We make marking equipment for metalworking shops and sell it through dealers. They ask for a desktop dot peen marking machine, run on workshop air, for nameplates and small metal parts.

1. Mark anywhere in a field of at least 160 x 100 mm, on nameplates from 0.5 mm thick and on parts up to 250 mm tall.
2. Carry parts of up to 30 kg.
3. Repeat each dot within 0.1 mm on a flat face, and write at least two characters a second at 3 mm height. The operator must be able to set the depth.
4. Work without a computer: text is entered at the machine, and marking starts by hand or foot. One stop control must take the power from everything that moves.
5. Run on 230 V, at most 150 W, through a standard IEC mains lead, and on air of 2 to 6 bar through 8 mm tube. Mains parts must be covered and metalwork earthed to EN 60204-1.
6. Fit a bench space 460 mm wide, 420 mm deep (hoses and leads apart) and 1,000 mm high in every position. Two people must be able to carry it: 40 kg at most.
7. Take a 100 N push on a corner of the housing or on any hand control without damage.
8. Let the user change the worn marking point in five minutes, without opening the housing. Dealers should be able to get the other wearing parts from ordinary trade stock.
9. We expect to sell 300 a year. Works cost should stay under 1,400 euros, with tooling spread over three years.

---

**Moving the needle, not the part**

The 30 kg part decides the layout. If the table moved under a fixed needle, starting that part at 5 m/s² would take 150 N. If the needle moves, the driven mass is a beam and carriage of about 3.6 kg, which needs 18 N. So the work lies still on a plain steel table and a two-axis head works above it.

The head must also rise for 250 mm parts. A motor lift would need a drive, limit switches and a brake, all to set a height once per batch. Under a 1,400 euro cost I choose a handwheel on a Tr16 x 4 screw. The price is patience: the full 300 mm takes 75 turns.

**A column that must not twist**

The head hangs in front of one column, so a push on a hood corner both bends and twists it. The obvious layout has a slot down the column's front, but that opens the section. For a mean outline of about 318 mm and a 2.5 mm wall, the closed cell is roughly a hundred times stiffer in twist (4A²t/s against st³/3). I therefore keep the cell closed and put the rails and screw behind it. The lift slide comes out at both sides and reaches round the column with two arms.

The column is a 105 x 51.5 mm extrusion, 642 mm long, and a cover behind it brings the depth to 76 mm. Two MGN15 rails carry four blocks, 63 mm apart in height. A 100 N push on a hood corner, 217 mm in front of the screw and 194 mm to one side, adds about 170 N a block from front to back and 155 N sideways, against a rating of 9.1 kN.

The screw's lead angle is 5.2 degrees, so it holds the head while friction stays above 0.09. Vibration and grease make that thin, so I add a clamp: an M10 screw in the right arm presses on the column's side with the head of a brass M4 screw in its end. At 3 N m it presses with 1.5 kN, and at a friction of 0.15 that holds 225 N against about 145 N of head.

**Two belts and four rods**

The drives carry only the beam, the needle unit and its hose, so ball screws would buy stiffness that the motors can't use. GT2 belts on 20-tooth pulleys move 40 mm a turn, or 0.0125 mm per sixteenth step. A NEMA 17 stepper gives 0.3 N m running, which is 47 N at the 6.37 mm pitch radius, against the 18 N needed in Y and about 6 N in X. Both axes use the same motor, pulley and idler, without encoders. Slotted light barriers find home.

Each belt pulls its motor shaft sideways with 50 N. The motors are sunk into their seats so that the belt runs 10.5 mm from the motor face. That gives 0.53 N m, and 0.56 is allowed. Only 6% is left for the tension set at the idler's slot, so how closely it can be set must be tried before release.

All rods are 12 mm shafting on standard LME12UU bushings. Travel is 194 x 124 mm. The X rods are the soft spot. They stand 40 mm apart and the needle tip is 170 mm below them, so one newton sideways at the tip loads each rod with 4.3 N. Over the 372 mm span the tip then moves about 0.05 mm with the rod ends held stiffly, and nearly 0.2 mm with them free. Rods of 16 mm would cut this to a third, but with larger bushings and a heavier carriage and beam. Peening force runs along the needle, so I accept 12 mm and ask for work that lies square to it.

**A piston that strikes by itself**

Switching a valve for each dot would leave it 4 ms at 250 dots a second to fill and empty the hose. Instead, the valve opens for each stroke of a character and the piston oscillates on its own. Air enters through a 1.6 mm jet and pushes the 12 mm piston down. After 0.5 mm the crown opens an exhaust groove, and the spring brings the piston back. At 6 bar the air pushes with 68 N, less 12 N of spring. Pressure sets the depth, so a regulator with a gauge sits on the back.

The piston and sleeve are hardened 420 stainless steel, ground for a 0.03 mm clearance once the piston is chromed, with no seal to wear. The needle is carbide. Sleeve, piston, spring and needle form a cartridge held by a knurled collar, which unscrews by hand below the hood.

**What 300 a year allows**

The head's frame holds rods, motor, power supply, controller and valve in one piece. Milled from solid, it would start as a 23 kg block. Die casting needs a tool that 900 frames can't repay. A sand casting in A356, milled on its working faces, fits both cost and volume. Column, cover and slide are extrusions, because simple dies are cheap and the long shapes come nearly free. Hood, back plate and screen case are laser-cut and bent. Beam, carriage and blocks are milled 6061. Rails, screw set, bearings, bushings, belts and motors are trade parts.

**Wires, air and the order of building**

The mains inlet, fuse and switch sit behind a steel guard on the back plate. Each earth wire has a stud to itself on the back plate. The red button opens the relay that feeds the motor drivers and valve, and the unpowered valve vents the hose. Leads to the beam hang in free loops, clipped at both ends, and the air hose hangs in a loop to the needle unit.

The column is built lying down: rails, slide with nut and screw, foot block with the thrust bearing under it, cap and cover. Table, feet, wheel and clamp follow. The head is completed on the bench, where the beam's screws are reached through holes in the frame's deck, and is hung with two dowels and four M8 bolts. The hood goes on after that, and the fences come last. The hood's leads are long enough to plug in while it is held 200 mm up, and eight screws release it for service.

**Against the brief**

1. Field, nameplates and height: met. Travel is 194 x 124 mm, the tip rises to 301 mm above the table, and the rear fence pinches a 0.5 mm plate.
2. 30 kg part: met. The 12 mm table bends about 0.03 mm between its feet.
3. Repeat: to be tested. The needle's own play is about ±0.03 mm, and a side force of 1 N on sloping work can use up the rest. Speed: to be tested. A 10 mm path per character at 50 mm/s takes 0.2 s before acceleration. Depth setting: met, by air pressure, which by calculation gives a blow 24 mJ at 4 bar and 45 mJ at 6.
4. Own touch screen, start button and stop: met. Start by foot: open. The socket is on the back, but the guarded foot switch for the box, with one normally open contact and a 2 m lead, isn't in the parts list yet and must be added.
5. Power and mains lead: met. Air pressure: to be tested, since the strike is worked out only for 4 and 6 bar. The 8 mm tube pushes into the end of the regulator's cock. The controller draws 1.7 A at 24 V, or 41 W. Mains safety: to be tested.
6. Space: met. It is 416 mm wide over the screw heads, 370 mm deep over the turning handle and 880 mm high with the screen at the top of the lift. Mass: 30 to 35 kg by estimate, to be weighed.
7. 100 N push: at the top of the handle, 90 mm above its thread, it gives about 340 MPa in the hardened shoulder screw, which as class 12.9 yields at 1,100, and about 170 MPa in the lead screw's 10 mm journal, where C45 yields at about 340. The clamp screw sees about 200 MPa in a stronger steel. All three hold. Standing free, the machine would tip: a sideways push at the top of the handle, 850 mm above the bench, does so with 85 N m against about 60 N m from its weight, and one on a top corner of the fully raised hood with 73 N m, or of the screen with 88 N m. So it is screwed to the bench through four countersunk holes in the table. Four M6 x 100 screws, threaded to the head, are to come in the box with washers and lock nuts, for benches up to 55 mm thick; the parts list still lacks them. Each pair stands at least 250 mm from the feet that the machine would tip over, so 88 N m pulls with 176 N a screw even without the weight. With the lift wound onto its bottom stop, 5.7 N m at the wheel drives the screw up with about 4.4 kN at a thread friction of 0.09, more than the 6000 bearing in the cap can take at rest. A second 51100 thrust bearing, under the foot block, takes that push and is good for about 14 kN at rest, while the screw's thread ends 1 mm short of the cap's bearing. The lift's nut presses the foot block down as hard as this bearing presses it up, so the block's two screws carry only the head's 145 N. The hood's 1.2 mm sheet, with the screen and buttons on it, is to be tested, and so is the regulator on its bracket, pushed at knob and cock.
8. Point change: to be timed. The needle is pressed into its piston, so the user swaps the whole cartridge, without opening the hood. Trade stock: met for bushings, belts, bearings and the clamp's tip, which is a plain brass screw because a turned pad would have to come from us. It is missed for the cartridge's sleeve, piston, spring and urethane parts, which dealers must order from us. The trade makes no such sleeve or piston, and the spring comes out only past the pressed-in urethane bush, so I ask you: may dealers keep whole cartridges from us on the shelf instead?
9. Cost: not costed. Parts, work and tooling, spread over 900 machines, must be priced against the 1,400 euros before release. The hand lift, the steppers without encoders, the sand casting and the shared drive parts serve it.

I won't release the machine before the tests above are passed, the missing parts are in the parts list, the cost is priced and you have agreed to the cartridges.

design.py (build123d, millimetres) builds the pieces and their assembly, and ends with product, the parts list, where each made piece names the folder of its shop programs. Its other words: bodies: what moves as one, the first standing still; joins: how the copies of a body hold; joints: a tree, each at 0 in the pose drawn; after: joints that move first; holds_by: the pair that keeps a setting, or hand, or load; stops: copies that meet at the end of a range; couples: gears, screws, belts and cables; springs: their two ends; cables: drawn only; order: each copy with the way it comes from, and how far; show: about six seconds of the product at work; carries: the load of its use; yearly: how many are made in a year; spec: the ratings, loads, sizes and flows of such a product; drives: what moves each axis; tools: tool points with their payload; unit: two parts of one bought reducer or screw. Part 1 of 4:

FILE: design.py
"""Desktop pneumatic dot peen marker: hand lift, belt-driven X and Y axes, air-driven carbide needle."""

import math

from build123d import *


UP, DOWN, RIGHT, LEFT, BACK, FRONT = (0, 0, 1), (0, 0, -1), (1, 0, 0), (-1, 0, 0), (0, 1, 0), (0, -1, 0)
PITCH = {3: 0.5, 4: 0.7, 5: 0.8, 6: 1.0, 8: 1.25, 10: 1.5, 12: 1.75}
CLEAR = {3: 3.4, 4: 4.5, 5: 5.5, 6: 6.6, 8: 9.0}
CLINCH_HOLE = {3: 4.2, 4: 5.4}
COUNTERBORE = {3: 6, 4: 8, 6: 11}
DRILL_POINT = 140
LEAD_IN, EDGE_BREAK = 0.5, 0.2
PRESS, SLIP, REAM_ROOM = 0.02, 0.07, 0.6
SEAT_PLAY = 0.3


def corners(x, y, about=(0, 0)):
    return [(about[0] + i * x, about[1] + j * y) for i in (-1, 1) for j in (-1, 1)]


# Table
TABLE_W, TABLE_T, TABLE_R, TABLE_EDGE = 415, 12, 2, 0.5
TABLE_D = 340  # depth
FOOT_D, FOOT_H, FOOT_WEB, FOOT_THREAD = 36, 20, 6, 7.5
FOOT_CORE = FOOT_THREAD + 1.5 * PITCH[6]  # depth of the full diameter; the drill's point stays well under the work face
FEET = corners(174, 140)
BENCH_HOLES, BENCH_SINK = corners(174, 110), 3.4  # for countersunk M6 screws into the bench, without which a push on the handle tips the machine
TABLE_Z = FOOT_H + TABLE_T
FENCE_T = 3
FENCE_LIP = (3, 0.4)  # a rebate under the rear fence's edge, which locates a tag and pinches it
REAR_FENCE, REAR_FENCE_AT, REAR_FENCE_SLOTS = (130, 40), (-43, 37), [(-38, 0), (38, 0)]
SIDE_FENCE, SIDE_FENCE_AT, SIDE_FENCE_SLOTS = (19, 70), (-133, -28), [(0, -20), (0, 20)]
SIDE_FENCE_STEP = 20  # on a second pair of holes the side fence's face reaches from -107.5 to -99.5, the field's edge
FENCE_SCREWS = [(at[0] + x, at[1] + y) for at, slots in ((REAR_FENCE_AT, REAR_FENCE_SLOTS), (SIDE_FENCE_AT, SIDE_FENCE_SLOTS)) for x, y in slots]
FENCE_HOLES = FENCE_SCREWS + [(x + SIDE_FENCE_STEP, y) for x, y in FENCE_SCREWS[2:]]

# Column: a closed box in front, whose rear face carries the rails and has a trough for the lead screw, and a cover behind
COLUMN_Y, COLUMN_W, COLUMN_D, COLUMN_H = 128, 105, 76, 642
BAND_W, BAND_DEEP = 53, 2
COLUMN_WALL, COLUMN_LIP, TROUGH, RAIL_PAD, RAIL_LEDGE = 2.5, 13.5, (35, 24.5), 6, 1.5
PORT_X, PORT_Y, PORT_D, PORT_BOSS, FOOT_TAP, HEAD_TAP = 44.5, (-30, -6.5), 5, 6.5, 20, 16
PORTS = [(side * PORT_X, y) for side in (-1, 1) for y in PORT_Y]
PIN_D, PIN_L, PIN_X = 5, 16, 22.5  # dowels to table and cap
PINS = [(-PIN_X, PORT_Y[1]), (PIN_X, PORT_Y[1])]
COVER_WALL, COVER_BOSS, COVER_PORT_D, COVER_TAP, COVER_SINK = 1.8, 9.5, 3.3, 14, 12
COVER_PORTS = [(-47, 32.5), (47, 32.5)]
CAP_H, CAP_BORE, COLUMN_R = 40, 13, 1
CAP_Z = TABLE_Z + COLUMN_H
CAP_POCKET, CAP_POCKET_Y, CAP_POCKET_R = (72, 18, 32), 25.5, 7
RADIAL, RADIAL_RING = (10, 26, 8), 15.1  # bearing 6000: bore, outside, width
BEARING_RELIEF = 20
THRUST = (10, 24, 9)  # thrust bearing 51100
THRUST_SEAT_D, THRUST_RELIEF = THRUST[1] + 0.2, (27, 5)  # the housing washer floats in its seat, and the shaft washer turns in the relief above it
SCREW_D, SCREW_LEAD, SCREW_GAP = 16, 4, 1  # Tr16 x 4 with a root of 11.5; its lead angle of 5 degrees locks itself. The gap keeps its thrust off the cap's radial bearing
LIFT_RANGE = (-51, 249)

# Lift rails, MGN15 with two MGN15H blocks each. The right rail and its blocks lie against shoulders
RAIL_X, RAIL, RAIL_PITCH, RAIL_END, RAIL_SINK = 32, (15, 10, 430), 40, 15, 4.5
RAIL_Z = CAP_Z - 1 - RAIL[2]
RAIL_HOLES = range(RAIL_END, RAIL[2], RAIL_PITCH)
RAIL_BLOCK, RAIL_BLOCK_GAP, RAIL_BLOCK_SCREWS, RAIL_BLOCK_THREAD = (32, 16, 58.8), 4, corners(12.5, 12.5), 4

# Lift slide
SLIDE_Z = 300
SLIDE_H = CAP_Z - LIFT_RANGE[1] - SLIDE_Z
SLIDE_T, SLIDE_SINK, SLIDE_SEAT_X, ARM_X = 10, 3.5, 50, (54, 69)
SLIDE_BACK, SLIDE_FRONT, SLIDE_STOCK = RAIL_BLOCK[1] + SLIDE_T, -23, 0.7
SHOULDER_X = RAIL_X - RAIL_BLOCK[0] / 2
RAIL_BLOCKS = [(x, z) for x in (-RAIL_X, RAIL_X) for z in (31, SLIDE_H - 31)]
SLIDE_SCREWS = [(x + u, z + v) for x, z in RAIL_BLOCKS for u, v in RAIL_BLOCK_SCREWS]
NUT_D, NUT_L, NUT_FLANGE, NUT_SCREW_Y, NUT_SINK = 25, 25, (26, 46, 10), 17.5, 5
SLIDE_BORE = 24
HANG_X, HANG_Z = sum(ARM_X) / 2, (370, 408)
DOWEL_Z, DOWEL_D = sum(HANG_Z) / 2, 6

# Foot block: holds the lead screw's lower bearing, and stops the lead nut
FOOT_BLOCK, FOOT_BLOCK_NOSE, FOOT_BLOCK_R, FOOT_BEARING_DEEP = (78, 34, 20), 34, 2, 10
FOOT_BLOCK_Z = SLIDE_Z + LIFT_RANGE[0] - NUT_FLANGE[2] - FOOT_BLOCK[2]
FOOT_BEARING_Z = FOOT_BLOCK_Z + FOOT_BLOCK[2] - FOOT_BEARING_DEEP
# A second thrust bearing hangs under the block. On the bottom stop the lead nut presses the block down and this bearing presses it up, both with 4.4 kN
FOOT_THRUST_DEEP = 2
FOOT_THRUST_Z = FOOT_BLOCK_Z + FOOT_THRUST_DEEP - THRUST[2]

# Lift clamp: the screw's tip, the head of a brass M4 screw, bears on the column's side, over a solid corner
# 3 N m give 1.5 kN and 100 N on the lever 3.7 kN, against the 9.1 kN that each rail block is rated for. The spring's drag of 0.1 N m keeps the lever, with its 0.02 N m, where it is left.
CLAMP_Y, CLAMP_Z, CLAMP_PAD, CLAMP_PAD_STEM = PORT_Y[1], 312, (7, 2.8), (4, 8)
CLAMP_THREAD, CLAMP_THREAD_L, CLAMP_SHANK_L, CLAMP_SHAFT_D, CLAMP_L = 10, 17, 29, 16, 68
CLAMP_X = COLUMN_W / 2 + CLAMP_PAD[1]
CLAMP_WASHER = (10.5, 20, 2)  # ISO 7089 M10
CLAMP_SPRING_D, CLAMP_SPRING_WIRE, CLAMP_SPRING_COILS, CLAMP_SPRING_FREE = 14, 1.6, 3.5, 19
CLAMP_SPRING_L = CLAMP_X + CLAMP_SHANK_L - ARM_X[1] - CLAMP_WASHER[2]
LEVER_X, LEVER_D, LEVER_L = 115, 10, 90
LEVER_TAPER, LEVER_WAIST, LEVER_KNOB = 42, (5, 17, 9), (8, 5.5)  # diameters, and lengths from the tip
LEVER_REACH = LEVER_L - CLAMP_SHAFT_D / 2
# The lever goes into either end of any of three cross holes, so it is set within 30 degrees of hanging, of the 60 that are free, and set again as the tip wears.
LEVER_HOLES = [(LEVER_X - CLAMP_X - 12 * k, math.radians(90 + 60 * k)) for k in range(3)]

# Handwheel
WHEEL_Z = CAP_Z + CAP_H + 1
WHEEL_D, RIM_D, RIM_Z = 132, 18, 40
RIM_R = (WHEEL_D - RIM_D) / 2
RIM_LAND = 0.3  # at the parting line
HUB_D, HUB_H, HUB_FLANGE_D, HUB_FLANGE_Z = 30, 29, 44, 18
SPOKES, SPOKE_W, SPOKE_T = 4, (20, 15), 9
KEY_W, KEY_L, KEY_Z, KEY_SEAT, KEYWAY_TO = 3, 18, 5, 1.8, 6.4  # DIN 6885
HANDLE_D, HANDLE_L, HANDLE_FOOT_D, HANDLE_TAPER = 30, 88, 17, 46
HANDLE_BORE, HANDLE_SINK, HANDLE_FLOOR = 10.2, 17, 49.5
HANDLE_SEAT, HANDLE_SPOT, WASHER_SPOT = RIM_Z + RIM_D / 2 - 3, 20, 26
WHEEL_WASHER, WHEEL_THREAD = (10.5, 20, 2), 16  # ISO 7089 M10
AXLE = (10, 50, 16, 7, 13)  # ISO 7379 shoulder screw: shoulder diameter and length, head diameter and height, thread length
AXLE_WASHER = (8.4, 16, 1.6)  # ISO 7089 M8

# Hood and back plate
HOOD_W, HOOD_H, HOOD_Z, HOOD_T, SLOPE = 408, 189, 290, 1.2, 71
HOOD_D = 242  # depth
HEAD_BACK = -TABLE_D / 2 + HOOD_D
HOOD_TOP = HOOD_Z + HOOD_H
SEAM = 0.2  # the corner seams are drawn as they are before welding
HOOD_SCREW_Y, HOOD_SCREW_Z, HOOD_TOP_SCREW_X, HOOD_HOLE = -13, (38, 158), (-150, 150), 5.2  # screws on the top and the right side
BUTTON_HOLE = 19  # 19 mm panel buttons
BUTTONS = {"start": (138, 29), "stop": (179, 29), "test": (158.5, 62)}  # across, and up the slope
BACK_T, BACK_FLANGE = 1.2, 24
HOOD_PLAY, FLANGE_DROP = 0.4, 15  # a side, for both coats and the bends' scatter; the side flanges end well under the hood's corners
BACK_SCREWS = [(-30, 115), (30, 115)]
INLET_AT, FUSE_AT, SWITCH_AT = (-170, 95), (-170, 125), (-170, 155)
INLET_CUT, INLET_SCREW_X, SWITCH_CUT = (27.5, 20), 20, (19.2, 12.9)  # IEC 60320 C14
EARTH_STUDS = {"inlet": (-150, 130), "supply": (-102, 150), "hood": (-102, 170), "frame": (150, 95)}
GUARD_X, GUARD_Z, GUARD_D, GUARD_T, GUARD_FLANGE = (-196.5, -136), (72, 168), 44, 1.2, 14
GUARD_STUDS = [(-172, GUARD_Z[0] - 8), (-172, GUARD_Z[1] + 8)]
PEDAL_AT, AIR_AT = (186, 85), (88, 168)
FUSE_D, PEDAL_D, USB_D, AIR_D = 12, 12, 20, 14
VENTS, VENT = [(8 * k, 160) for k in range(-6, 7)], (3, 28)
HOOD_EARTH_AT = (-165, -50)
REGULATOR_AT, REGULATOR_NECK = (152, 44, 137), 30  # from the back plate's lower edge; M30 x 1.5 neck
BRACKET_W, BRACKET_H, BRACKET_T, BRACKET_SCREWS = 48, 43, 2, [(-18, 36), (18, 36)]

# Screen
SCREEN_W, SCREEN_H, BEZEL_T = 212, 152, 8
SCREEN_Y = -32  # leaves 52 between the case and the handle
BEZEL_STEP, BEZEL_STEP_DEEP, WINDOW, WINDOW_UP = (181, 102), 2, (165, 91), 4
BEZEL_R, BEZEL_STEP_R, BEZEL_EDGE = 3.5, 5, 1
WINDOW_R = 2.5  # round corners
PANEL, PANEL_T, PANEL_POCKET_DEEP, PANEL_POCKET_R = (171, 103), 3, 3.3, 3.5  # 7-inch panel
PANEL_POCKET = (PANEL[0] + 0.4, PANEL[1] + 0.4)
PILLARS, PILLAR_L = corners(94, 50, (0, WINDOW_UP)), 25
CASE_T, EAR_T = 1.2, 1.6
CASE_D = EAR_T + PILLAR_L + CASE_T
SCREEN_SCREW_X, BEZEL_THREAD, CASE_HOLE_Y, USB_AT = (-70, 70), 8.5, 12, (-86, WINDOW_UP)
GROMMET_BORE, GROMMET_D = 14, 17  # passes the screen lead's plug
CASE_Y = SCREEN_Y + BEZEL_T + CASE_HOLE_Y

# Inner frame, from the deck's underside over the middle of the field
FIELD_Y, DECK_Z, DECK_T = -50, 335, 5
FRAME_W, FRAME_FRONT, RIM_H, FRAME_WALL, DRAFT = 320, -115, 16, 7, 1.5
FRAME_BACK = HEAD_BACK - BACK_T - FIELD_Y
TOWER_W, TOWER_H, BAY_W, REAR_WALL = 172, 87, 152, 13
PAD_TOP, PAD_UNDER, BOSS_TOP, CLIP_TOP = 8, -2, 14, 18
Y_ROD_X, Y_ROD_Z, Y_ROD_SPAN, LUG = 80, 306, 214, (20, 13)
Y_MOTOR_Y, Y_IDLER_Y, Y_MOTOR_PAD, Y_MOTOR_POCKET, Y_MOTOR_POCKET_R = 82, -86, (54, 54), (46, 46), 9
BOARD, BOARD_Y, BOARD_T = (124, 100), -16, 1.6
BOARD_R, BOARD_HOLE_D, SENSOR_R = 2, 3.2, 1
BOARD_HOLES = corners(BOARD[0] / 2 - 4, BOARD[1] / 2 - 4)
SUPPLY, SUPPLY_AT, SUPPLY_SCREWS = (30, 159, 97), (-120, 19), [(0, 58), (-8, -58), (8, -58)]
VALVE, VALVE_AT, VALVE_SCREWS = (38, 24, 27), (122, -15), [(-14, 0), (14, 0)]
HOSE_HOLE_AT, HOSE_HOLE_D = (62, -97), 12
DECK_WINDOWS = [((36, 70), SUPPLY_AT), ((36, 56), (120, 66)), ((36, 44), (120, -68))]
FRAME_CLIPS, FRAME_EARTH_AT = [(-150, -35), (150, 30)], (150, 55)
STAY_Y, STAY_W, STAY_T, STAY_DROP = -103, 22, 3, 36  # two angles that carry the hood's front
STAY_PAD, STAY_SCREW_X = (26, 12), (136, 150)
STAY_PAD_X = sum(STAY_SCREW_X) / 2
STAY_SCREWS = [(side * x, STAY_Y) for side in (-1, 1) for x in STAY_SCREW_X]
Y_FLAG_Y, Y_FLAG_W, Y_FLAG_T, Y_FLAG_FOOT, Y_FLAG_DROP = -108.5, 16, 2, 28, 57
Y_FLAG_SCREWS = [(13, 1.5), (22, 1.5)]
Y_RANGE = (-52, 72)

# Beam, from the middle of its top face
BEAM_Y, BEAM_Z, BEAM_L, BEAM_W, BEAM_T = -60, 290, 388, 58, 10
KEEL_X, KEEL_W, KEEL_T = (-158, 177.5), 54, 6
END_BLOCK, END_BLOCK_PLAY = (16, 66, 33), 0.1
ROD_D, ROD_SEAT, ROD_FLAT, ROD_FLAT_IN, ROD_RELIEF = 12, 3, 1.5, 6, 14
X_ROD_Y, X_ROD_L = 20, 394
X_ROD_SPAN = BEAM_L - END_BLOCK[0]
X_ROD_Z = BEAM_Z - END_BLOCK[2] - ROD_D / 2 + ROD_SEAT
Y_ROD_L = Y_ROD_SPAN + 16
LUG_Z = Y_ROD_Z + ROD_D / 2 - ROD_SEAT - DECK_Z
ROD_CAP_W, ROD_CAP_WEB, ROD_CAP_GAP, ROD_CAP_SLOT = (X_ROD_L - X_ROD_SPAN) / 2 + ROD_FLAT_IN, 2.5, 0.3, ROD_D + 0.2
ROD_CAP_H = ROD_CAP_WEB + ROD_D - ROD_FLAT - ROD_SEAT - ROD_CAP_GAP
ROD_CAP_Z = X_ROD_Z - ROD_D / 2 + ROD_FLAT - ROD_CAP_WEB
BUSHING, BUSHING_GROOVE = (12, 22, 32), (21, 1.3, 20.3)  # LME12UU; its grooves' diameter and width, and the land between them
BUSHING_SEAT_D = BUSHING[1]  # H7: the bushings slip in with 0 to 0.03 of play, and rings hold them
Y_BLOCK, Y_BLOCK_SEAT, Y_BLOCK_SCREWS = (42, 70, 32), 1, corners(15.5, 22)
Y_SEATS = [(-Y_ROD_X, Y_BLOCK[0] + 0.05), (Y_ROD_X, Y_BLOCK[0] + 0.6)]  # the left seat squares the beam; the right block follows its rod
CIRCLIP_GROOVE, CIRCLIP_AT = (23, 1.1), 1.5  # DIN 472, 22 x 1
Y_BUSHING_AT = CIRCLIP_AT + CIRCLIP_GROOVE[1]
Y_BORE_Z, Y_BORE_L = Y_ROD_Z - BEAM_Z + Y_BLOCK_SEAT, Y_BUSHING_AT + 2 * BUSHING[2]
KEY_HOLES, KEY_HOLE_D = [(x + u, BEAM_Y - FIELD_Y + v) for x, _ in Y_SEATS for u, v in Y_BLOCK_SCREWS], 8  # in the deck, over the Y blocks' screws
BEAM_POCKET, BEAM_POCKET_X, BEAM_POCKET_R = (38, 42, 11), 34, 7
X_MOTOR_X, X_IDLER_X, IDLER_SLOT = 154, -150, 6
X_MOTOR_POCKET, X_MOTOR_POCKET_R = (44, 44), 6.5
BEAM_CLIPS = [(-172, 8), (183, 10)]
COUNTERSUNK_HEAD = 9  # ISO 10642 M4
X_RANGE = (-2, 192)

# Belt drives: NEMA 17 motors, 20-tooth pulleys, 2 mm pitch
MOTOR_W, MOTOR_L, MOTOR_PILOT, MOTOR_SHAFT, MOTOR_SCREWS = 42.3, 40, 22, (5, 24), corners(15.5, 15.5)
MOTOR_PLUG = (MOTOR_W / 2 + 6, 0, MOTOR_L - 5)
TEETH, BELT_PITCH, BELT_W, BELT_T = 20, 2, 9, 0.6
PULLEY_R = TEETH * BELT_PITCH / math.pi / 2 - 0.254
IDLER_W, MOTOR_PLATE = 12, 3.5
BELT_UNDER = IDLER_W / 2 + 1  # from the face over the belt to its middle
BELT_DROP = MOTOR_PLATE + BELT_UNDER  # the motors are sunk, so that the belts' 50 N bend their shafts with 0.53 N m, of the 0.56 allowed
X_MOTOR_Z, Y_MOTOR_Z = MOTOR_PLATE - BEAM_T - KEEL_T, PAD_UNDER + MOTOR_PLATE
ANCHOR, ANCHOR_FOOT, ANCHOR_BELT_Z, ANCHOR_SCREW_X, ANCHOR_CLAMP_Z = (16, 10, 43), 8, 37.5, 4, 28
ANCHOR_PLAY, ANCHOR_GRIP = 0.1, 5.5
X_ANCHOR_Z, Y_ANCHOR_Z = (z - BELT_DROP - ANCHOR_BELT_Z for z in (BEAM_Z + X_MOTOR_Z, DECK_Z + Y_MOTOR_Z))
ANCHOR_STEP = BELT_T - 0.15  # the clamp squeezes the belt's back
ANCHOR_Y = -PULLEY_R - ANCHOR_STEP + ANCHOR[1] / 2
ANCHOR_POCKET = (ANCHOR[0] + ANCHOR_PLAY, ANCHOR[1] + ANCHOR_PLAY)
CLAMP_PLATE = (16, 20, 2)

# Carriage, from the middle of its underside
CARRIAGE_X, CARRIAGE_Z = -102, 217
CARRIAGE, CARRIAGE_FLOOR, EAR_W = (78, 72, 53), 20, 25
CHANNEL_W, CHANNEL_Z = 18, 43.5
EAR_STEP, CARRIAGE_EDGE = 1, 1.5
RING_SEAT_D, RING_SEAT_DEEP, SNAP_RING = 27, (EAR_W - BUSHING_GROOVE[2]) / 2, (BUSHING_GROOVE[0], 24, 1.2)
X_FLAG, X_FLAG_X, X_FLAG_Z, X_FLAG_SCREW_Z = (14, 69, 2), -22, 4, (11, 21)  # its top passes under the front Y buffers
BUFFER_D, BUFFER_Y = 8, 23
X_BUFFERS = [(CARRIAGE_X + end + side * (CARRIAGE[0] + BUFFER_D) / 2, BUFFER_Y) for end, side in zip(X_RANGE, (-1, 1))]

# Home sensors
SENSOR_U, SENSOR_V, SENSOR_HOLES, SENSOR_PLUG_AT = (-8.5, 23.5), 20, [(11.5, -5), (19.5, -5)], (16, 5)
FORK, FORK_SLOT = (13.8, 6.2, 11), (5, 8)
X_SENSOR_AT, X_SENSOR_SPACER = (CARRIAGE_X + X_FLAG_X, -(CARRIAGE[1] + X_FLAG[2]) / 2), 5
Y_SENSOR_X, Y_SENSOR_SPACER = -154, 3

# Stylus
FLANGE_D, FLANGE_T, NECK_D, NECK_L, NECK_END = 58, 3, 39, 28, 48
NECK_PILOT, NECK_SCREW_R, NECK_SCREW_ANGLE = (20, 3), 24.5, math.radians(30)
NECK_SCREWS = corners(NECK_SCREW_R * math.cos(NECK_SCREW_ANGLE), NECK_SCREW_R * math.sin(NECK_SCREW_ANGLE))
STYLUS_THREAD, STYLUS_PITCH, RELIEF = 36, 1.5, 3  # M36 x 1.5
RELIEF_D = (STYLUS_THREAD - 2.3, STYLUS_THREAD + 0.5)
PORT_Z, PORT_FACE, PORT_THREAD, PORT_CORE, PORT_SPOT = 14.5, 17.5, (9.7, 0.907, 8), 8.8, 16  # G1/8
AIR_BORE, AIR_DEEP, JET_D = 3.2, NECK_END - PORT_Z + 1, 1.6  # the jet meters the air, so that the exhaust can empty the cylinder
SPIGOT, GLAND = (18, 6), (23, 1.6)  # for an 18 x 2 O-ring
SOCKET_DEEP, COLLAR_BORE = SPIGOT[1] + 0.2, 26
RING_D, RING_L, UNION_L, UNION_Z = 46, 9.5, 20, 38
SLEEVE_FLANGE, SLEEVE_D, SLEEVE_L, NOSE_D, NOSE_L = (30, 4), 24, 41, (23, 16.5), 28
UNION_DEEP = NECK_END - UNION_Z + SLEEVE_FLANGE[1]
CYLINDER_D, CYLINDER_FLOOR, VENT_D, VENT_Z = 12, 47, 2, 39
NEEDLE_D, NEEDLE_OUT, NEEDLE_SEAT, STROKE = 4, 16, 12, 6
PISTON_D, PISTON_L, PISTON_EDGE, STEM_D = CYLINDER_D - 0.05, 14, 0.3, 8  # it seals by its gap, which 0.01 of hard chrome brings to 0.03
GUIDE_D, SEAT_CORE, SPIGOT_D = NEEDLE_D + 0.04, NEEDLE_D - 0.2, SPIGOT[0] - 0.04
NEEDLE_SEAT_D = NEEDLE_D - 0.012
WASHER_BORE, WASHER_D, WASHER_T = 4.5, 11.5, 4
ROOT_R = 0.5
# The piston works itself: the jet feeds it off its urethane seat, after LAP it opens the exhaust groove and coasts on, and the spring returns it
SEAT_BUSH, LAP = (8, CYLINDER_D + 0.5, 11), 0.5  # the bush is pressed in, so that it can't follow the piston; it is cut 0.4 short, and the fit stretches it to this length
PISTON_TOP = SOCKET_DEEP - SEAT_BUSH[2]
EXHAUST_GROOVE_D, EXHAUST_W, EXHAUST_D = 14, 3, 2.5
EXHAUST_Z = PISTON_TOP - PISTON_EDGE - LAP - EXHAUST_W / 2
STEM_L = PISTON_TOP - PISTON_L + CYLINDER_FLOOR - WASHER_T - STROKE
SPRING_D, SPRING_WIRE, SPRING_COILS, SPRING_FREE = 11.4, 1.2, 5, 25.7
SPRING_L = STEM_L + STROKE
SLEEVE_Z = CARRIAGE_Z - NECK_END
TIP_Z = SLEEVE_Z - SLEEVE_L - NOSE_L - NEEDLE_OUT
NEEDLE_L = SLEEVE_Z + PISTON_TOP - PISTON_L - STEM_L + NEEDLE_SEAT - TIP_Z

# Keyed JST plugs on the controller. Leads share a kind of plug only where they share its pin-out
PLUG_SERIES = {"VH": (3.96, 8.5, 10), "XH": (2.5, 5.8, 10), "PH": (2, 4.5, 8)}  # pitch, depth, and height with the plug in
PLUG_KINDS = {"Supply plug": ("VH", 2), "Two-pin plug": ("XH", 2), "Three-pin plug": ("XH", 3), "Four-pin plug": ("XH", 4), "Screen plug": ("XH", 5), "Stop plug": ("PH", 2), "Valve plug": ("PH", 4)}
PLUGS = {"supply": ("Supply plug", -43, -43), "x home": ("Three-pin plug", -27, -43), "y home": ("Three-pin plug", -13, -43), "start": ("Two-pin plug", 15, -43), "test": ("Two-pin plug", 28, -43),
         "stop": ("Stop plug", 41, -43), "valve": ("Valve plug", 54, -22), "x motor": ("Four-pin plug", 36, 43), "y motor": ("Four-pin plug", 8, 43), "pedal": ("Two-pin plug", 54, 22), "screen": ("Screen plug", -36, 43)}
SUPPLY_PITCH, SUPPLY_PIN_HOLE = PLUG_SERIES["VH"][0], 1.7

ON_BASE = (Align.CENTER, Align.CENTER, Align.MIN)


def facing(point, way, x=None):
    """A place whose z axis points the given way."""
    return Location(Plane(point, x or ((0, 1, 0) if abs(way[0]) > 0.9 else UP if way[0] else (1, 0, 0)), way))


def on(z, points):
    return [(x, y, z) for x, y in points]


def slab(x, y, z, mode=Mode.ADD):
    with Locations((sum(x) / 2, sum(y) / 2, sum(z) / 2)):
        Box(abs(x[1] - x[0]), abs(y[1] - y[0]), abs(z[1] - z[0]), mode=mode)


def both(size):
    return (-size / 2, size / 2)


def pin(points, way, d, length, mode=Mode.ADD):
    with Locations(*[facing(p, way) for p in points]):
        Cylinder(d / 2, length, align=ON_BASE, mode=mode)


def drill(points, way, d, depth, blind=False, lead=0):
    """Holes from the points; a blind one ends in the drill's point, and lead is the chamfer at the mouth."""
    pin(points, way, d, depth, Mode.SUBTRACT)
    if blind:
        with Locations(*[facing(p, way) * Pos(0, 0, depth) for p in points]):
            Cone(d / 2, 0, d / 2 / math.tan(math.radians(DRILL_POINT / 2)), align=ON_BASE, mode=Mode.SUBTRACT)
    if lead:
        lead_in(points, way, d, lead)


def lead_in(points, way, d, lead=LEAD_IN):
    with Locations(*[facing(p, way) for p in points]):
        Cone(d / 2 + lead, d / 2, lead, align=ON_BASE, mode=Mode.SUBTRACT)


def tap(points, way, d, depth):
    """Blind threads, drilled two pitches deeper."""
    drill(points, way, d - PITCH[d], depth + 2 * PITCH[d], blind=True)
    drill(points, way, d, depth)


def turn(profile, mode=Mode.ADD):
    """Revolves a list of (radius, z) about the z axis."""
    with BuildSketch(Plane.XZ) as section:
        Polygon(*profile, align=None)
    revolve(section.sketch, Axis.Z, mode=mode)


def tube(bore, outside, length):
    with BuildPart() as ring:
        turn([(bore / 2, 0), (outside / 2, 0), (outside / 2, length), (bore / 2, length)])
    return ring.part


def circle_at(part, d, z):
    """The round edge of this diameter at this height."""
    return [e for e in part.edges().filter_by(GeomType.CIRCLE) if abs(2 * e.radius - d) < 0.01 and abs(e.arc_center.Z - z) < 0.01]


def rounded(size, radius, z, at=(0, 0), mode=Mode.ADD, taper=0):
    with BuildSketch(Plane.XY.offset(z[0])) as outline:
        with Locations(at):
            RectangleRounded(size[0], size[1], radius)
    extrude(outline.sketch, z[1] - z[0], taper=taper, mode=mode)


def obround(size, z, at=(0, 0), angle=0, mode=Mode.ADD):
    with BuildSketch(Plane.XY.offset(z[0])) as outline:
        with Locations(at):
            SlotOverall(size[0], size[1], rotation=angle)
    extrude(outline.sketch, z[1] - z[0], mode=mode)


def mirrored(half):
    """An outline from its right half."""
    return [*half, *[(-x, y) for x, y in reversed(half)]]


def hexagon(flats, z, mode=Mode.ADD):
    with BuildSketch(Plane.XY.offset(z[0])) as outline:
        RegularPolygon(flats / 2, 6, major_radius=False)
    extrude(outline.sketch, z[1] - z[0], mode=mode)


def folded(plane, outside, t, span):
    """Sheet bent with an inner radius of one thickness. The metal lies to the left of the line outside; span is along the plane's normal."""
    points = [Vector(*p) for p in outside]
    ways = [(b - a).normalized() for a, b in zip(points, points[1:])]
    inward = [Vector(-w.Y, w.X) for w in ways]
    inside = [p + (m + n) * (t / (1 + m.dot(n))) for p, m, n in zip(points, inward[:1] + inward, inward + inward[-1:])]
    with BuildSketch(plane.offset(span[0])) as section:
        Polygon(*points, *reversed(inside), align=None)
        for before, after, *bend in zip(ways, ways[1:], points[1:], inside[1:]):
            for p, radius in zip(bend, (2 * t, t) if before.cross(after).Z > 0 else (t, 2 * t)):
                fillet(section.vertices().sort_by_distance(p)[0], radius)
    extrude(section.sketch, span[1] - span[0], dir=plane.z_dir)


def deburred(sheet, t, welded=lambda middle: False):
    """The sheet piece with the edges of its outline and its slots broken on both faces; round holes stay square, for studs and clinch nuts to bite."""
    with BuildPart() as piece:
        add(sheet)
        skins = [face for face in piece.faces() if all(abs(edge.length - t) > 0.001 for edge in face.edges())]
        rims = [edge for face in skins for edge in face.edges() if not edge.is_closed]
        chamfer([edge for edge in rims if rims.count(edge) == 1 and not welded(edge.center())], EDGE_BREAK)
    return piece.part


# ---------------------------------------------------------------- table and column


def table_blank():
    with BuildPart() as plate:
        rounded((TABLE_W, TABLE_D), TABLE_R, (0, TABLE_T))
    return plate.part


def make_table():
    with BuildPart() as table:
        add(table_blank())
        chamfer(table.faces().filter_by(Plane.XY).edges(), TABLE_EDGE)
        drill(on(0, FEET), UP, 6 - PITCH[6], FOOT_CORE, blind=True)
        drill(on(0, FEET), UP, 6, FOOT_THREAD)
        drill(on(0, FENCE_HOLES), UP, 5, TABLE_T)
        drill(on(TABLE_T, BENCH_HOLES), DOWN, CLEAR[6], TABLE_T, lead=BENCH_SINK)
        for points, d in ((PORTS, CLEAR[8]), (COVER_PORTS, CLEAR[4]), (PINS, PIN_D + SLIP)):
            drill([(x, COLUMN_Y + y, 0) for x, y in points], UP, d, TABLE_T)
    return table.part


def fence(size, slots, slot_length, angle):
    """The slots run across the face that locates the work."""
    with BuildPart() as strip:
        rounded(size, 1.5, (0, FENCE_T))
        for at in slots:
            obround((slot_length, CLEAR[5]), (0, FENCE_T), at, angle, Mode.SUBTRACT)  # slots
    return strip.part


def rear_fence_blank():
    return fence(REAR_FENCE, REAR_FENCE_SLOTS, 24, 90)


def make_rear_fence():
    edge = -REAR_FENCE[1] / 2
    with BuildPart() as strip:
        add(rear_fence_blank())
        slab(both(REAR_FENCE[0]), (edge, edge + FENCE_LIP[0]), (0, FENCE_LIP[1]), Mode.SUBTRACT)
    return strip.part


def make_side_fence():
    return fence(SIDE_FENCE, SIDE_FENCE_SLOTS, 13, 0)


def column_section():
    """One closed cell, which runs round the trough, takes the head's twist."""
    x, y, band, t, trough = COLUMN_W / 2, -COLUMN_D / 2, BAND_W / 2, COLUMN_WALL, TROUGH[0] / 2
    boss_x, front_boss, rear_boss, pin_boss = PORT_X - PORT_BOSS, PORT_Y[0] + PORT_BOSS, PORT_Y[1] - PORT_BOSS, PIN_X + PIN_D
    with BuildSketch() as section:
        Polygon(*mirrored([(band, y + BAND_DEEP), (band, y), (x, y), (x, COLUMN_LIP), (x - t, COLUMN_LIP), (x - t, RAIL_LEDGE), (trough, RAIL_LEDGE), (trough, -TROUGH[1])]), align=None)
        fillet(section.vertices().filter_by(lambda v: abs(v.X) < x - 0.01), 0.5)
        fillet(section.vertices().filter_by(lambda v: abs(v.X) > x - 0.01), COLUMN_R)
        with BuildSketch(mode=Mode.SUBTRACT) as cell:
            Polygon(*mirrored([(band + t, y + BAND_DEEP + t), (band + t, y + t), (boss_x, y + t), (boss_x, front_boss), (x - t, front_boss), (x - t, rear_boss), (boss_x, rear_boss),
                               (boss_x, -RAIL_PAD), (pin_boss, -RAIL_PAD), (pin_boss, rear_boss), (trough + t, rear_boss), (trough + t, -TROUGH[1] - t)]), align=None)
            fillet(cell.vertices().filter_by(lambda v: abs(v.X) > band + t + 0.01 or v.Y > -TROUGH[1] - t - 0.01), 1.5)
            fillet(cell.vertices().filter_by(lambda v: abs(abs(v.X) - band - t) < 0.01 and v.Y < front_boss), 0.5)
        with Locations(*PORTS):
            Circle(PORT_D / 2, mode=Mode.SUBTRACT)
    return section.sketch


RAIL_SEAT_X = (-RAIL_X - RAIL[0] / 2 - SEAT_PLAY, RAIL_X + RAIL[0] / 2)


def pin_seats(points, way, d, depth):
    """Reamed for pressed dowels, and drilled a little deeper."""
    drill(points, way, d - PRESS, depth, lead=0.3)
    drill(points, way, d - 0.2, depth + REAM_ROOM, blind=True)


def make_column():
    with BuildPart() as column:
        extrude(column_section(), COLUMN_H, dir=UP)
        slab(RAIL_SEAT_X, (0, RAIL_LEDGE), (0, COLUMN_H), Mode.SUBTRACT)
        drill([(x, 0, RAIL_Z - TABLE_Z + z) for x in (-RAIL_X, RAIL_X) for z in RAIL_HOLES], FRONT, 3, RAIL_PAD + 1)
        drill([(x, 0, FOOT_BLOCK_Z - TABLE_Z + FOOT_BLOCK[2] / 2) for x in (-RAIL_X, RAIL_X)], FRONT, 5, RAIL_PAD + 1)
        tap(on(0, PORTS), UP, 8, FOOT_TAP)
        drill(on(COLUMN_H, PORTS), DOWN, 6, HEAD_TAP)
        for z, way in ((0, UP), (COLUMN_H, DOWN)):
            pin_seats(on(z, PINS), way, PIN_D, PIN_L / 2)
    return column.part


def cover_section():
    x, y = COLUMN_W / 2, COLUMN_D / 2
    with BuildSketch() as section:
        Polygon(*mirrored([(x - COVER_BOSS, y - COVER_WALL), (x - COVER_BOSS, y - COVER_BOSS), (x, y - COVER_BOSS), (x, y)]), align=None)
        fillet(section.vertices().filter_by(lambda v: abs(v.X) < x - 0.01), 3)
        fillet(section.vertices().filter_by(lambda v: abs(v.X) > x - 0.01), COLUMN_R)
        with Locations(*COVER_PORTS):
            Circle(COVER_PORT_D / 2, mode=Mode.SUBTRACT)
    return section.sketch


def make_column_cover():
    with BuildPart() as cover:
        extrude(cover_section(), COLUMN_H, dir=UP)
        for z, way in ((0, UP), (COLUMN_H, DOWN)):
            drill(on(z, COVER_PORTS), way, 4, COVER_TAP)
    return cover.part


def make_foot_block():
    """Its nose reaches into the trough, and its wings lie on the rails' seats."""
    w, d, h = FOOT_BLOCK
    with BuildPart() as block:
        rounded((w, d), FOOT_BLOCK_R, (0, h))
        for side in (-1, 1):
            slab((side * FOOT_BLOCK_NOSE / 2, side * w / 2), (-d / 2, 0), (0, h), Mode.SUBTRACT)
        drill([(0, 0, h)], DOWN, RADIAL[1] - PRESS, FOOT_BEARING_DEEP, lead=LEAD_IN)
        drill([(0, 0, h)], DOWN, BEARING_RELIEF, FOOT_BEARING_DEEP + 2)
        drill([(0, 0, h)], DOWN, CAP_BORE, h)
        drill([(0, 0, 0)], UP, THRUST_SEAT_D, FOOT_THRUST_DEEP)
        drill([(x, 0, h / 2) for x in (-RAIL_X, RAIL_X)], BACK, CLEAR[5], d / 2)
    return block.part


def make_cap():
    with BuildPart() as cap:
        rounded((COLUMN_W, COLUMN_D), COLUMN_R, (0, CAP_H))
        for points, d, sink in ((PORTS, 6, 7), (COVER_PORTS, 4, COVER_SINK)):
            drill(on(CAP_H, points), DOWN, CLEAR[d], CAP_H)
            drill(on(CAP_H, points), DOWN, COUNTERBORE[d], sink)
        drill(on(0, PINS), UP, PIN_D + SLIP, PIN_L / 2 + 1, lead=0.3)
        drill(on(0, PINS), UP, PIN_D - 0.1, PIN_L / 2 + 2, blind=True)
        drill([(0, 0, 0)], UP, RADIAL[1] - PRESS, RADIAL[2], lead=LEAD_IN)
        drill([(0, 0, 0)], UP, BEARING_RELIEF, RADIAL[2] + 2)
        drill([(0, 0, 0)], UP, CAP_BORE, CAP_H)
        drill([(0, 0, CAP_H)], DOWN, *THRUST_RELIEF)
        drill([(0, 0, CAP_H)], DOWN, THRUST_SEAT_D, THRUST[2] - 1)
        lead_in([(0, 0, CAP_H - THRUST_RELIEF[1])], DOWN, THRUST_SEAT_D)
        for y in (-CAP_POCKET_Y, CAP_POCKET_Y):
            rounded(CAP_POCKET, CAP_POCKET_R, (0, CAP_POCKET[2]), (0, y), Mode.SUBTRACT)
    return cap.part


ARM_FRONT = HEAD_BACK - COLUMN_Y


def slide_section():
    """As extruded: a plate behind the rail blocks, the nut's boss between them, and two arms that reach round the column to the head."""
    boss, seat, front = SHOULDER_X + SLIDE_STOCK, RAIL_BLOCK[1] - SLIDE_STOCK, ARM_FRONT - SLIDE_STOCK
    with BuildSketch() as section:
        Polygon(*mirrored([(boss, SLIDE_FRONT), (boss, seat), (ARM_X[0], seat), (ARM_X[0], front), (ARM_X[1], front), (ARM_X[1], SLIDE_BACK)]), align=None)
        fillet(section.vertices().group_by(Axis.Y)[1], 6)
        fillet(section.vertices().filter_by(lambda v: v.Y < front + 0.01 or v.Y > seat - 0.01), 0.6)
        Circle(SLIDE_BORE / 2, mode=Mode.SUBTRACT)
    return section.sketch


SLIDE_SEATS = [(-SLIDE_SEAT_X, SEAT_PLAY - SHOULDER_X), (SHOULDER_X, SLIDE_SEAT_X)]


def make_lift_slide():
    with BuildPart() as slide:
        extrude(slide_section(), SLIDE_H, dir=UP)
        for seat in SLIDE_SEATS:
            slab(seat, (SLIDE_FRONT, RAIL_BLOCK[1]), (0, SLIDE_H), Mode.SUBTRACT)
        slab(both(2 * ARM_X[1]), (ARM_FRONT - SLIDE_STOCK, ARM_FRONT), (0, SLIDE_H), Mode.SUBTRACT)
        drill([(x, SLIDE_BACK, z) for x, z in SLIDE_SCREWS], FRONT, CLEAR[3], SLIDE_T)
        drill([(x, SLIDE_BACK, z) for x, z in SLIDE_SCREWS], FRONT, COUNTERBORE[3], SLIDE_SINK)
        drill([(0, 0, 0)], UP, NUT_D, NUT_L + 1, lead=LEAD_IN)
        tap([(0, -NUT_SCREW_Y, 0), (0, NUT_SCREW_Y, 0)], UP, 4, 12)
        drill([(x, ARM_FRONT, z - SLIDE_Z) for x in (-HANG_X, HANG_X) for z in HANG_Z], BACK, CLEAR[8], SLIDE_BACK - ARM_FRONT)
        pin_seats([(x, ARM_FRONT, DOWEL_Z - SLIDE_Z) for x in (-HANG_X, HANG_X)], BACK, DOWEL_D, 10)
        drill([(ARM_X[1], CLAMP_Y, CLAMP_Z - SLIDE_Z)], LEFT, CLAMP_THREAD, ARM_X[1] - ARM_X[0])
    return slide.part


def lever_hole(z, angle):
    """Both mouths of a cross hole in the clamp screw."""
    return [(r * math.cos(angle), r * math.sin(angle), z) for r in both(CLAMP_SHAFT_D)]


def make_clamp_screw():
    r, m, t = CLAMP_SHAFT_D / 2, CLAMP_THREAD / 2, CLAMP_SHANK_L
    with BuildPart() as screw:
        turn([(0, 0), (m - 1, 0), (m, 1), (m, t), (r - LEAD_IN, t), (r, t + LEAD_IN), (r, CLAMP_L - 1), (r - 1, CLAMP_L), (0, CLAMP_L)])
        tap([(0, 0, 0)], UP, CLAMP_PAD_STEM[0], CLAMP_PAD_STEM[1] + 1)
        for z, angle in LEVER_HOLES:
            drill(lever_hole(z, angle)[:1], (math.cos(angle), math.sin(angle), 0), LEVER_D, CLAMP_SHAFT_D)
    return screw.part


def make_clamp_spring():
    return tube(CLAMP_SPRING_D - 2 * CLAMP_SPRING_WIRE, CLAMP_SPRING_D, CLAMP_SPRING_L)


def make_clamp_lever():
    r, waist, knob, tip = LEVER_D / 2, LEVER_WAIST[0] / 2, LEVER_KNOB[0] / 2, LEVER_L
    with BuildPart() as lever:
        turn([(0, 0), (r - 1, 0), (r, 1), (r, tip - LEVER_TAPER), (waist, tip - LEVER_WAIST[1]), (waist, tip - LEVER_WAIST[2]),
              (knob, tip - LEVER_KNOB[1]), (knob, tip - 1), (knob - 1, tip), (0, tip)])
    return lever.part


def wheel_dish():
    """The outline (radius, z) of the hollow between the hub's top and the rim."""
    return [(0, HUB_H + 1.6), (HUB_FLANGE_D / 2 - 3, HUB_H + 1.6), (RIM_R - RIM_D / 2 - 1, RIM_Z)]


def wheel_casting(stock=0.0):
    """The wheel before its bore; stock is what the foundry leaves on the hub."""
    flange, dish = HUB_FLANGE_D / 2, wheel_dish()
    rise = (dish[2][1] - dish[1][1]) / (dish[2][0] - dish[1][0])
    with BuildPart() as wheel:
        with BuildSketch(Plane.XZ):
            with Locations((RIM_R, RIM_Z)):
                SlotOverall(RIM_D, RIM_D - RIM_LAND, rotation=90)
        revolve(axis=Axis.Z)
        turn([(0, -stock), (HUB_D / 2 + stock, -stock), (HUB_D / 2 + 1.5 * stock, HUB_FLANGE_Z - stock), (flange - 1.5, HUB_FLANGE_Z - stock), (flange - 0.3, HUB_FLANGE_Z + 2),
              (flange, HUB_FLANGE_Z + 6), (flange + 0.2, dish[1][1] + 3.2 * rise), dish[1], dish[0]])
        for k in range(SPOKES):
            across = Plane.YZ.rotated((0, 0, 360 * k / SPOKES))
            sections = []
            for r, w, low, top in ((flange - 6, SPOKE_W[0], HUB_H - SPOKE_T - 1, HUB_H + 2.5), (RIM_R - 3, SPOKE_W[1], RIM_Z - SPOKE_T + 3, RIM_Z + 4)):
                with BuildSketch(across.offset(r), mode=Mode.PRIVATE) as section:
                    Polygon((-w / 2 + 1, low), (w / 2 - 1, low), (w / 2, top), (-w / 2, top), align=None)
                    fillet(section.vertices().group_by(Axis.Y)[0], 3.5)
                sections.append(section.sketch)
            loft(sections, ruled=True)
        turn([*dish, (dish[2][0], RIM_Z + RIM_D), (0, RIM_Z + RIM_D)], Mode.SUBTRACT)
    return wheel.part


def make_handwheel():
    with BuildPart() as wheel:
        add(wheel_casting())
        drill([(0, 0, HUB_H)], UP, WASHER_SPOT, 5)
        drill([(0, 0, 0)], UP, RADIAL[0], HUB_H, lead=LEAD_IN)
        slab((0, KEYWAY_TO), both(KEY_W), (0, HUB_H), Mode.SUBTRACT)
        drill([(0, RIM_R, HANDLE_SEAT)], UP, HANDLE_SPOT, 5)
        drill([(0, RIM_R, HANDLE_SEAT)], DOWN, 8, RIM_D)
    return wheel.part


def make_handle():
    r, foot, bore, sink, floor = HANDLE_D / 2, HANDLE_FOOT_D / 2, HANDLE_BORE / 2, HANDLE_SINK / 2, HANDLE_FLOOR
    with BuildPart() as handle:
        with BuildSketch(Plane.XZ) as section:
            Polygon((bore, 0), (foot, 0), (r, HANDLE_TAPER), (r, HANDLE_L), (sink, HANDLE_L), (sink, floor), (bore, floor), align=None)
            shoulder, top = section.vertices().group_by(Axis.X)[-1].sort_by(Axis.Y)
            fillet(top, 6)
            fillet(section.vertices().sort_by_distance(shoulder)[0], 100)
        revolve(axis=Axis.Z)
    return handle.part


# ---------------------------------------------------------------- head


def frame_pads():
    """Raised faces of the casting as (size, middle, z of the machined face)."""
    sx, sy = SUPPLY_AT
    two_sided = [((16, 24), (0, Y_IDLER_Y)), ((30, 12), (sx, sy + SUPPLY_SCREWS[0][1])), ((30, 12), (sx, sy + SUPPLY_SCREWS[1][1]))]
    return ([(size, at, z) for size, at in two_sided for z in (PAD_TOP, PAD_UNDER)]
            + [(Y_MOTOR_PAD, (0, Y_MOTOR_Y), PAD_UNDER), ((VALVE[0], VALVE[1]), VALVE_AT, PAD_TOP), ((26, 11), (Y_SENSOR_X + 17, Y_FLAG_Y + 1.5), PAD_UNDER)]
            + [((9, 9), (x, BOARD_Y + y), BOSS_TOP) for x, y in BOARD_HOLES] + [((12, 12), at, CLIP_TOP) for at in (*FRAME_CLIPS, FRAME_EARTH_AT)]
            + [(STAY_PAD, (x, STAY_Y), CLIP_TOP) for x in (-STAY_PAD_X, STAY_PAD_X)])


def frame_casting(stock=0.0):
    """A tray with two ribs that rise to its rear wall, and four lugs under it for the Y rods; stock is left on the faces that are machined."""
    depth, lean = FRAME_BACK - FRAME_FRONT, math.tan(math.radians(DRAFT))
    bay_front, bay_back = FRAME_FRONT + FRAME_WALL, FRAME_BACK - REAR_WALL
    side_bay = (FRAME_W / 2 - FRAME_WALL) - (TOWER_W / 2 - 0.6)

    def bay(size, at):
        with BuildPart() as room:
            rounded(size, 8, (DECK_T, TOWER_H + 5), at, taper=-DRAFT)
            fillet(room.faces().sort_by(Axis.Z)[0].edges(), 3)
        return room.part

    def tower():
        extra = 4 + stock
        with BuildPart() as wedge:
            rounded((TOWER_W, depth + extra - 2), 4, (0, TOWER_H), (0, FRAME_FRONT + 2 + (depth + extra - 2) / 2), taper=DRAFT)
            with BuildSketch(Plane.YZ):
                Polygon((FRAME_FRONT - 5, RIM_H - 4), (bay_back - 12, TOWER_H), (bay_back - 12, TOWER_H + 5), (FRAME_FRONT - 5, TOWER_H + 5), align=None)
            extrude(amount=TOWER_W, both=True, mode=Mode.SUBTRACT)
            with BuildSketch(Plane.YZ):
                Polygon((FRAME_BACK + stock * (1 + TOWER_H * lean / 2), 0), (FRAME_BACK + 20, 0), (FRAME_BACK + 20, TOWER_H), (FRAME_BACK + stock * 0.8, TOWER_H), align=None)
            extrude(amount=TOWER_W, both=True, mode=Mode.SUBTRACT)
        return wedge.part

    with BuildPart() as frame:
        rounded((FRAME_W, depth - 6), 12, (0, RIM_H), (0, FRAME_FRONT + (depth - 6) / 2), taper=DRAFT)
        add(tower())
        for width, x in ((BAY_W, 0), (side_bay, FRAME_W / 2 - FRAME_WALL - side_bay / 2), (side_bay, FRAME_WALL + side_bay / 2 - FRAME_W / 2)):
            add(bay((width, bay_back - bay_front), (x, (bay_front + bay_back) / 2)), mode=Mode.SUBTRACT)
        for size, at in DECK_WINDOWS:
            rounded(size, 10, (0, DECK_T), at, Mode.SUBTRACT, -2 * DRAFT)
        for size, at, z in frame_pads():
            less, face = 2 * stock * lean, z + math.copysign(stock, z)
            rounded((size[0] - 2 * less, size[1] - 2 * less), min(4, min(size) / 2 - 0.4) - less, (face, DECK_T / 2), at, taper=-2 * DRAFT)
        for at in corners(Y_ROD_X, Y_ROD_SPAN / 2):
            rounded((LUG[0] - 2 * stock * lean, LUG[1] - 2 * stock * lean), 3 - stock * lean, (LUG_Z - stock, 0), at, taper=-DRAFT)
    return frame.part

def make_inner_frame():
    hang = [(x, FRAME_BACK, z - DECK_Z) for x in (-HANG_X, HANG_X) for z in HANG_Z]
    with BuildPart() as frame:
        add(frame_casting())
        drill([(x, FRAME_FRONT - 5, Y_ROD_Z - DECK_Z) for x in (-Y_ROD_X, Y_ROD_X)], BACK, ROD_D, Y_ROD_L + 20)
        tap(on(LUG_Z, corners(Y_ROD_X, Y_ROD_SPAN / 2)), UP, 6, 16)
        rounded(Y_MOTOR_POCKET, Y_MOTOR_POCKET_R, (Y_MOTOR_Z, PAD_TOP), (0, Y_MOTOR_Y), Mode.SUBTRACT)
        drill([(0, Y_MOTOR_Y, PAD_TOP)], DOWN, MOTOR_PILOT, 12)
        drill(on(0, KEY_HOLES), UP, KEY_HOLE_D, DECK_T)
        drill([(x, Y_MOTOR_Y + y, PAD_TOP) for x, y in MOTOR_SCREWS] + [(SUPPLY_AT[0] + x, SUPPLY_AT[1] + y, PAD_TOP) for x, y in SUPPLY_SCREWS], DOWN, CLEAR[3], 12)
        with BuildSketch(Plane.XY.offset(PAD_TOP)):
            with Locations((0, Y_IDLER_Y)):
                SlotCenterToCenter(IDLER_SLOT, CLEAR[5], rotation=90)
        extrude(amount=-12, mode=Mode.SUBTRACT)
        drill([(VALVE_AT[0] + x, VALVE_AT[1] + y, PAD_TOP) for x, y in VALVE_SCREWS], DOWN, 4, 12)
        tap([(x, BOARD_Y + y, BOSS_TOP) for x, y in BOARD_HOLES], DOWN, 3, 8)
        tap(on(CLIP_TOP, [*FRAME_CLIPS, FRAME_EARTH_AT, *STAY_SCREWS]), DOWN, 4, 9)
        tap([(Y_SENSOR_X + x, Y_FLAG_Y + y, PAD_UNDER) for x, y in Y_FLAG_SCREWS], UP, 3, 5.5)
        drill([(*HOSE_HOLE_AT, DECK_T + 3)], DOWN, HOSE_HOLE_D, 12)
        drill(hang, FRONT, 8, REAR_WALL + 2)
        drill([(x, FRAME_BACK, HOOD_Z + z - DECK_Z) for x, z in BACK_SCREWS], FRONT, 5, REAR_WALL + 2)
        drill([(x, FRAME_BACK, DOWEL_Z - DECK_Z) for x in (-HANG_X, HANG_X)], FRONT, DOWEL_D + SLIP, REAR_WALL + 2, lead=0.3)
    return frame.part


def back_plate_as_bent():
    """Origin: the middle of the lower edge of its rear face."""
    x, top, relief = HOOD_W / 2 - HOOD_T - HOOD_PLAY, HOOD_H - HOOD_T, 3 * BACK_T
    clinch = [(REGULATOR_AT[0] + u, REGULATOR_AT[2] + v) for u, v in BRACKET_SCREWS]
    rounds = [(FUSE_AT, FUSE_D + 0.3), (PEDAL_AT, PEDAL_D + 0.3), (AIR_AT, AIR_D + 0.3)] + [(at, 4) for at in (*EARTH_STUDS.values(), *GUARD_STUDS)]
    rounds += [(at, CLEAR[5]) for at in BACK_SCREWS] + [(at, CLINCH_HOLE[4]) for at in clinch] + [((INLET_AT[0] + u, INLET_AT[1]), CLINCH_HOLE[3]) for u in (-INLET_SCREW_X, INLET_SCREW_X)]
    rounds += [((u, z - HOOD_Z), d) for u in (-HANG_X, HANG_X) for z, d in ((HANG_Z[0], CLEAR[8]), (HANG_Z[1], CLEAR[8]), (DOWEL_Z, CLEAR[6]))]
    with BuildPart() as plate:
        folded(Plane.XY, [(x, -BACK_FLANGE), (x, 0), (-x, 0), (-x, -BACK_FLANGE)], BACK_T, (0, top - FLANGE_DROP))
        folded(Plane.YZ, [(0, 0), (0, top), (-BACK_FLANGE, top)], BACK_T, (relief - x, x - relief))
        with BuildSketch(Plane.XZ):
            for at, d in rounds:
                with Locations(at):
                    Circle(d / 2)
            with Locations(INLET_AT):
                RectangleRounded(*INLET_CUT, 2)
            with Locations(SWITCH_AT):
                Rectangle(*SWITCH_CUT)
            with Locations(*VENTS):
                SlotOverall(VENT[1], VENT[0], rotation=90)
        extrude(amount=BACK_T, mode=Mode.SUBTRACT)
        drill([(-x, HOOD_SCREW_Y, z) for z in HOOD_SCREW_Z], RIGHT, CLINCH_HOLE[4], 2 * x)
        drill([(u, HOOD_SCREW_Y, top) for u in HOOD_TOP_SCREW_X], DOWN, CLINCH_HOLE[4], BACK_T)
    return plate.part


def make_back_plate():
    return deburred(back_plate_as_bent(), BACK_T)


def make_mains_guard():
    """Shuts inlet, fuse, switch and their wires off from the room that the axes move in; its open side faces the supply's terminals. In the back plate's axes."""
    (left, right), (low, high), back, t, relief = GUARD_X, GUARD_Z, -BACK_T, GUARD_T, 2 * GUARD_T + 0.5
    front = back - GUARD_D
    with BuildPart() as guard:
        folded(Plane.YZ, [(back - t, high + GUARD_FLANGE), (back - t, high), (front, high), (front, low), (back - t, low), (back - t, low - GUARD_FLANGE)], t, (left + relief, right))
        folded(Plane.XY, [(left, back - 0.5), (left, front), (right, front)], t, (low + relief, high - relief))
        drill([(x, back, z) for x, z in GUARD_STUDS], FRONT, CLEAR[4], t)
    return guard.part


SLOPE_NORMAL = (0, -math.sqrt(0.5), math.sqrt(0.5))


def on_slope(x, up):
    return (x, -HOOD_D + up * math.sqrt(0.5), HOOD_H - SLOPE + up * math.sqrt(0.5))


def hood_as_bent():
    """One blank: sides, slope and front fold down from the top, and the corner seams are welded and dressed. Origin: the middle of its lower rear edge."""
    x, t, crest, relief = HOOD_W / 2, HOOD_T, SLOPE - HOOD_D, 2.5
    inner, diagonal = t + SEAM, (t + SEAM) * math.sqrt(2)
    case_y, bezel_y = CASE_Y - HEAD_BACK, SCREEN_Y + BEZEL_T / 2 - HEAD_BACK
    with BuildPart() as front:
        folded(Plane.YZ, [(crest + 10, HOOD_H), (crest, HOOD_H), (-HOOD_D, HOOD_H - SLOPE), (-HOOD_D, 0)], t, (-x, x))
        with BuildSketch(Plane.YZ.offset(x), Plane.YZ.offset(2 * t + 1 - x)):
            Polygon((crest - 5, HOOD_H + 1), (crest + 2, HOOD_H - 6), (0, HOOD_H - 6), (0, HOOD_H + 1), align=None)
        extrude(amount=-2 * t - 1, mode=Mode.SUBTRACT)
    with BuildPart() as hood:
        folded(Plane.XZ, [(x, 0), (x, HOOD_H), (-x, HOOD_H), (-x, 0)], t, (0, HOOD_D - inner))
        with BuildSketch(Plane.YZ):
            Polygon((crest + relief, HOOD_H), (-HOOD_D, HOOD_H), (-HOOD_D, HOOD_H - SLOPE - diagonal), (crest - relief - 1 + diagonal, HOOD_H - relief - 1), (crest + relief, HOOD_H - relief - 1), align=None)
        extrude(amount=x, both=True, mode=Mode.SUBTRACT)
        add(front.part)
        drill([on_slope(*at) for at in BUTTONS.values()], tuple(-v for v in SLOPE_NORMAL), BUTTON_HOLE + 0.3, t)
        drill([(-x, HOOD_SCREW_Y, z) for z in HOOD_SCREW_Z] + [(-x, FIELD_Y + STAY_Y - HEAD_BACK, HOOD_SCREW_Z[0])], RIGHT, HOOD_HOLE, HOOD_W)
        drill([(u, HOOD_SCREW_Y, HOOD_H) for u in HOOD_TOP_SCREW_X] + [(u, v, HOOD_H) for u in SCREEN_SCREW_X for v in (case_y, bezel_y)], DOWN, HOOD_HOLE, t)
        drill([(0, case_y, HOOD_H)], DOWN, GROMMET_D, t)
        drill([(*HOOD_EARTH_AT, HOOD_H)], DOWN, 4, t)
    return hood.part


def make_hood():
    """The roots of the corner seams, on the inner faces of both sides, are left for the weld."""
    return deburred(hood_as_bent(), HOOD_T, lambda p: abs(abs(p.X) + HOOD_T - HOOD_W / 2) < 0.01 and p.Y < SLOPE - HOOD_D and 0.01 < p.Z < HOOD_H - 4 * HOOD_T)


def make_hood_stay():
    """Origin: level with the top of the frame's pad, at the middle of the frame's width. The slots let its leg be set against the hood's side."""
    x, nut_z = HOOD_W / 2 - HOOD_T, HOOD_Z + HOOD_SCREW_Z[0] - DECK_Z - CLIP_TOP
    with BuildPart() as stay:
        folded(Plane.XZ, [(x, STAY_T - STAY_DROP), (x, STAY_T), (STAY_PAD_X - STAY_PAD[0] / 2 - 1, STAY_T)], STAY_T, both(STAY_W))
        with BuildSketch():
            with Locations(*[(u, 0) for u in STAY_SCREW_X]):
                SlotCenterToCenter(3, CLEAR[4])
        extrude(amount=STAY_T, mode=Mode.SUBTRACT)
        drill([(x, 0, nut_z)], LEFT, CLINCH_HOLE[4], STAY_T)
    return stay.part


def make_screen_bezel():
    """Lies on its back, with the face that shows at the top."""
    at = (0, WINDOW_UP)
    with BuildPart() as bezel:
        rounded((SCREEN_W, SCREEN_H), BEZEL_R, (0, BEZEL_T))
        rounded(BEZEL_STEP, BEZEL_STEP_R, (BEZEL_T - BEZEL_STEP_DEEP, BEZEL_T), at, Mode.SUBTRACT)
        chamfer(bezel.faces().sort_by(Axis.Z)[-1].edges(), BEZEL_EDGE)
        rounded(WINDOW, WINDOW_R, (0, BEZEL_T), at, Mode.SUBTRACT)
        rounded(PANEL_POCKET, PANEL_POCKET_R, (0, PANEL_POCKET_DEEP), at, Mode.SUBTRACT)
        tap(on(0, PILLARS), UP, 3, 5.3)
        tap([(u, -SCREEN_H / 2, BEZEL_T / 2) for u in SCREEN_SCREW_X], BACK, 4, BEZEL_THREAD)
    return bezel.part
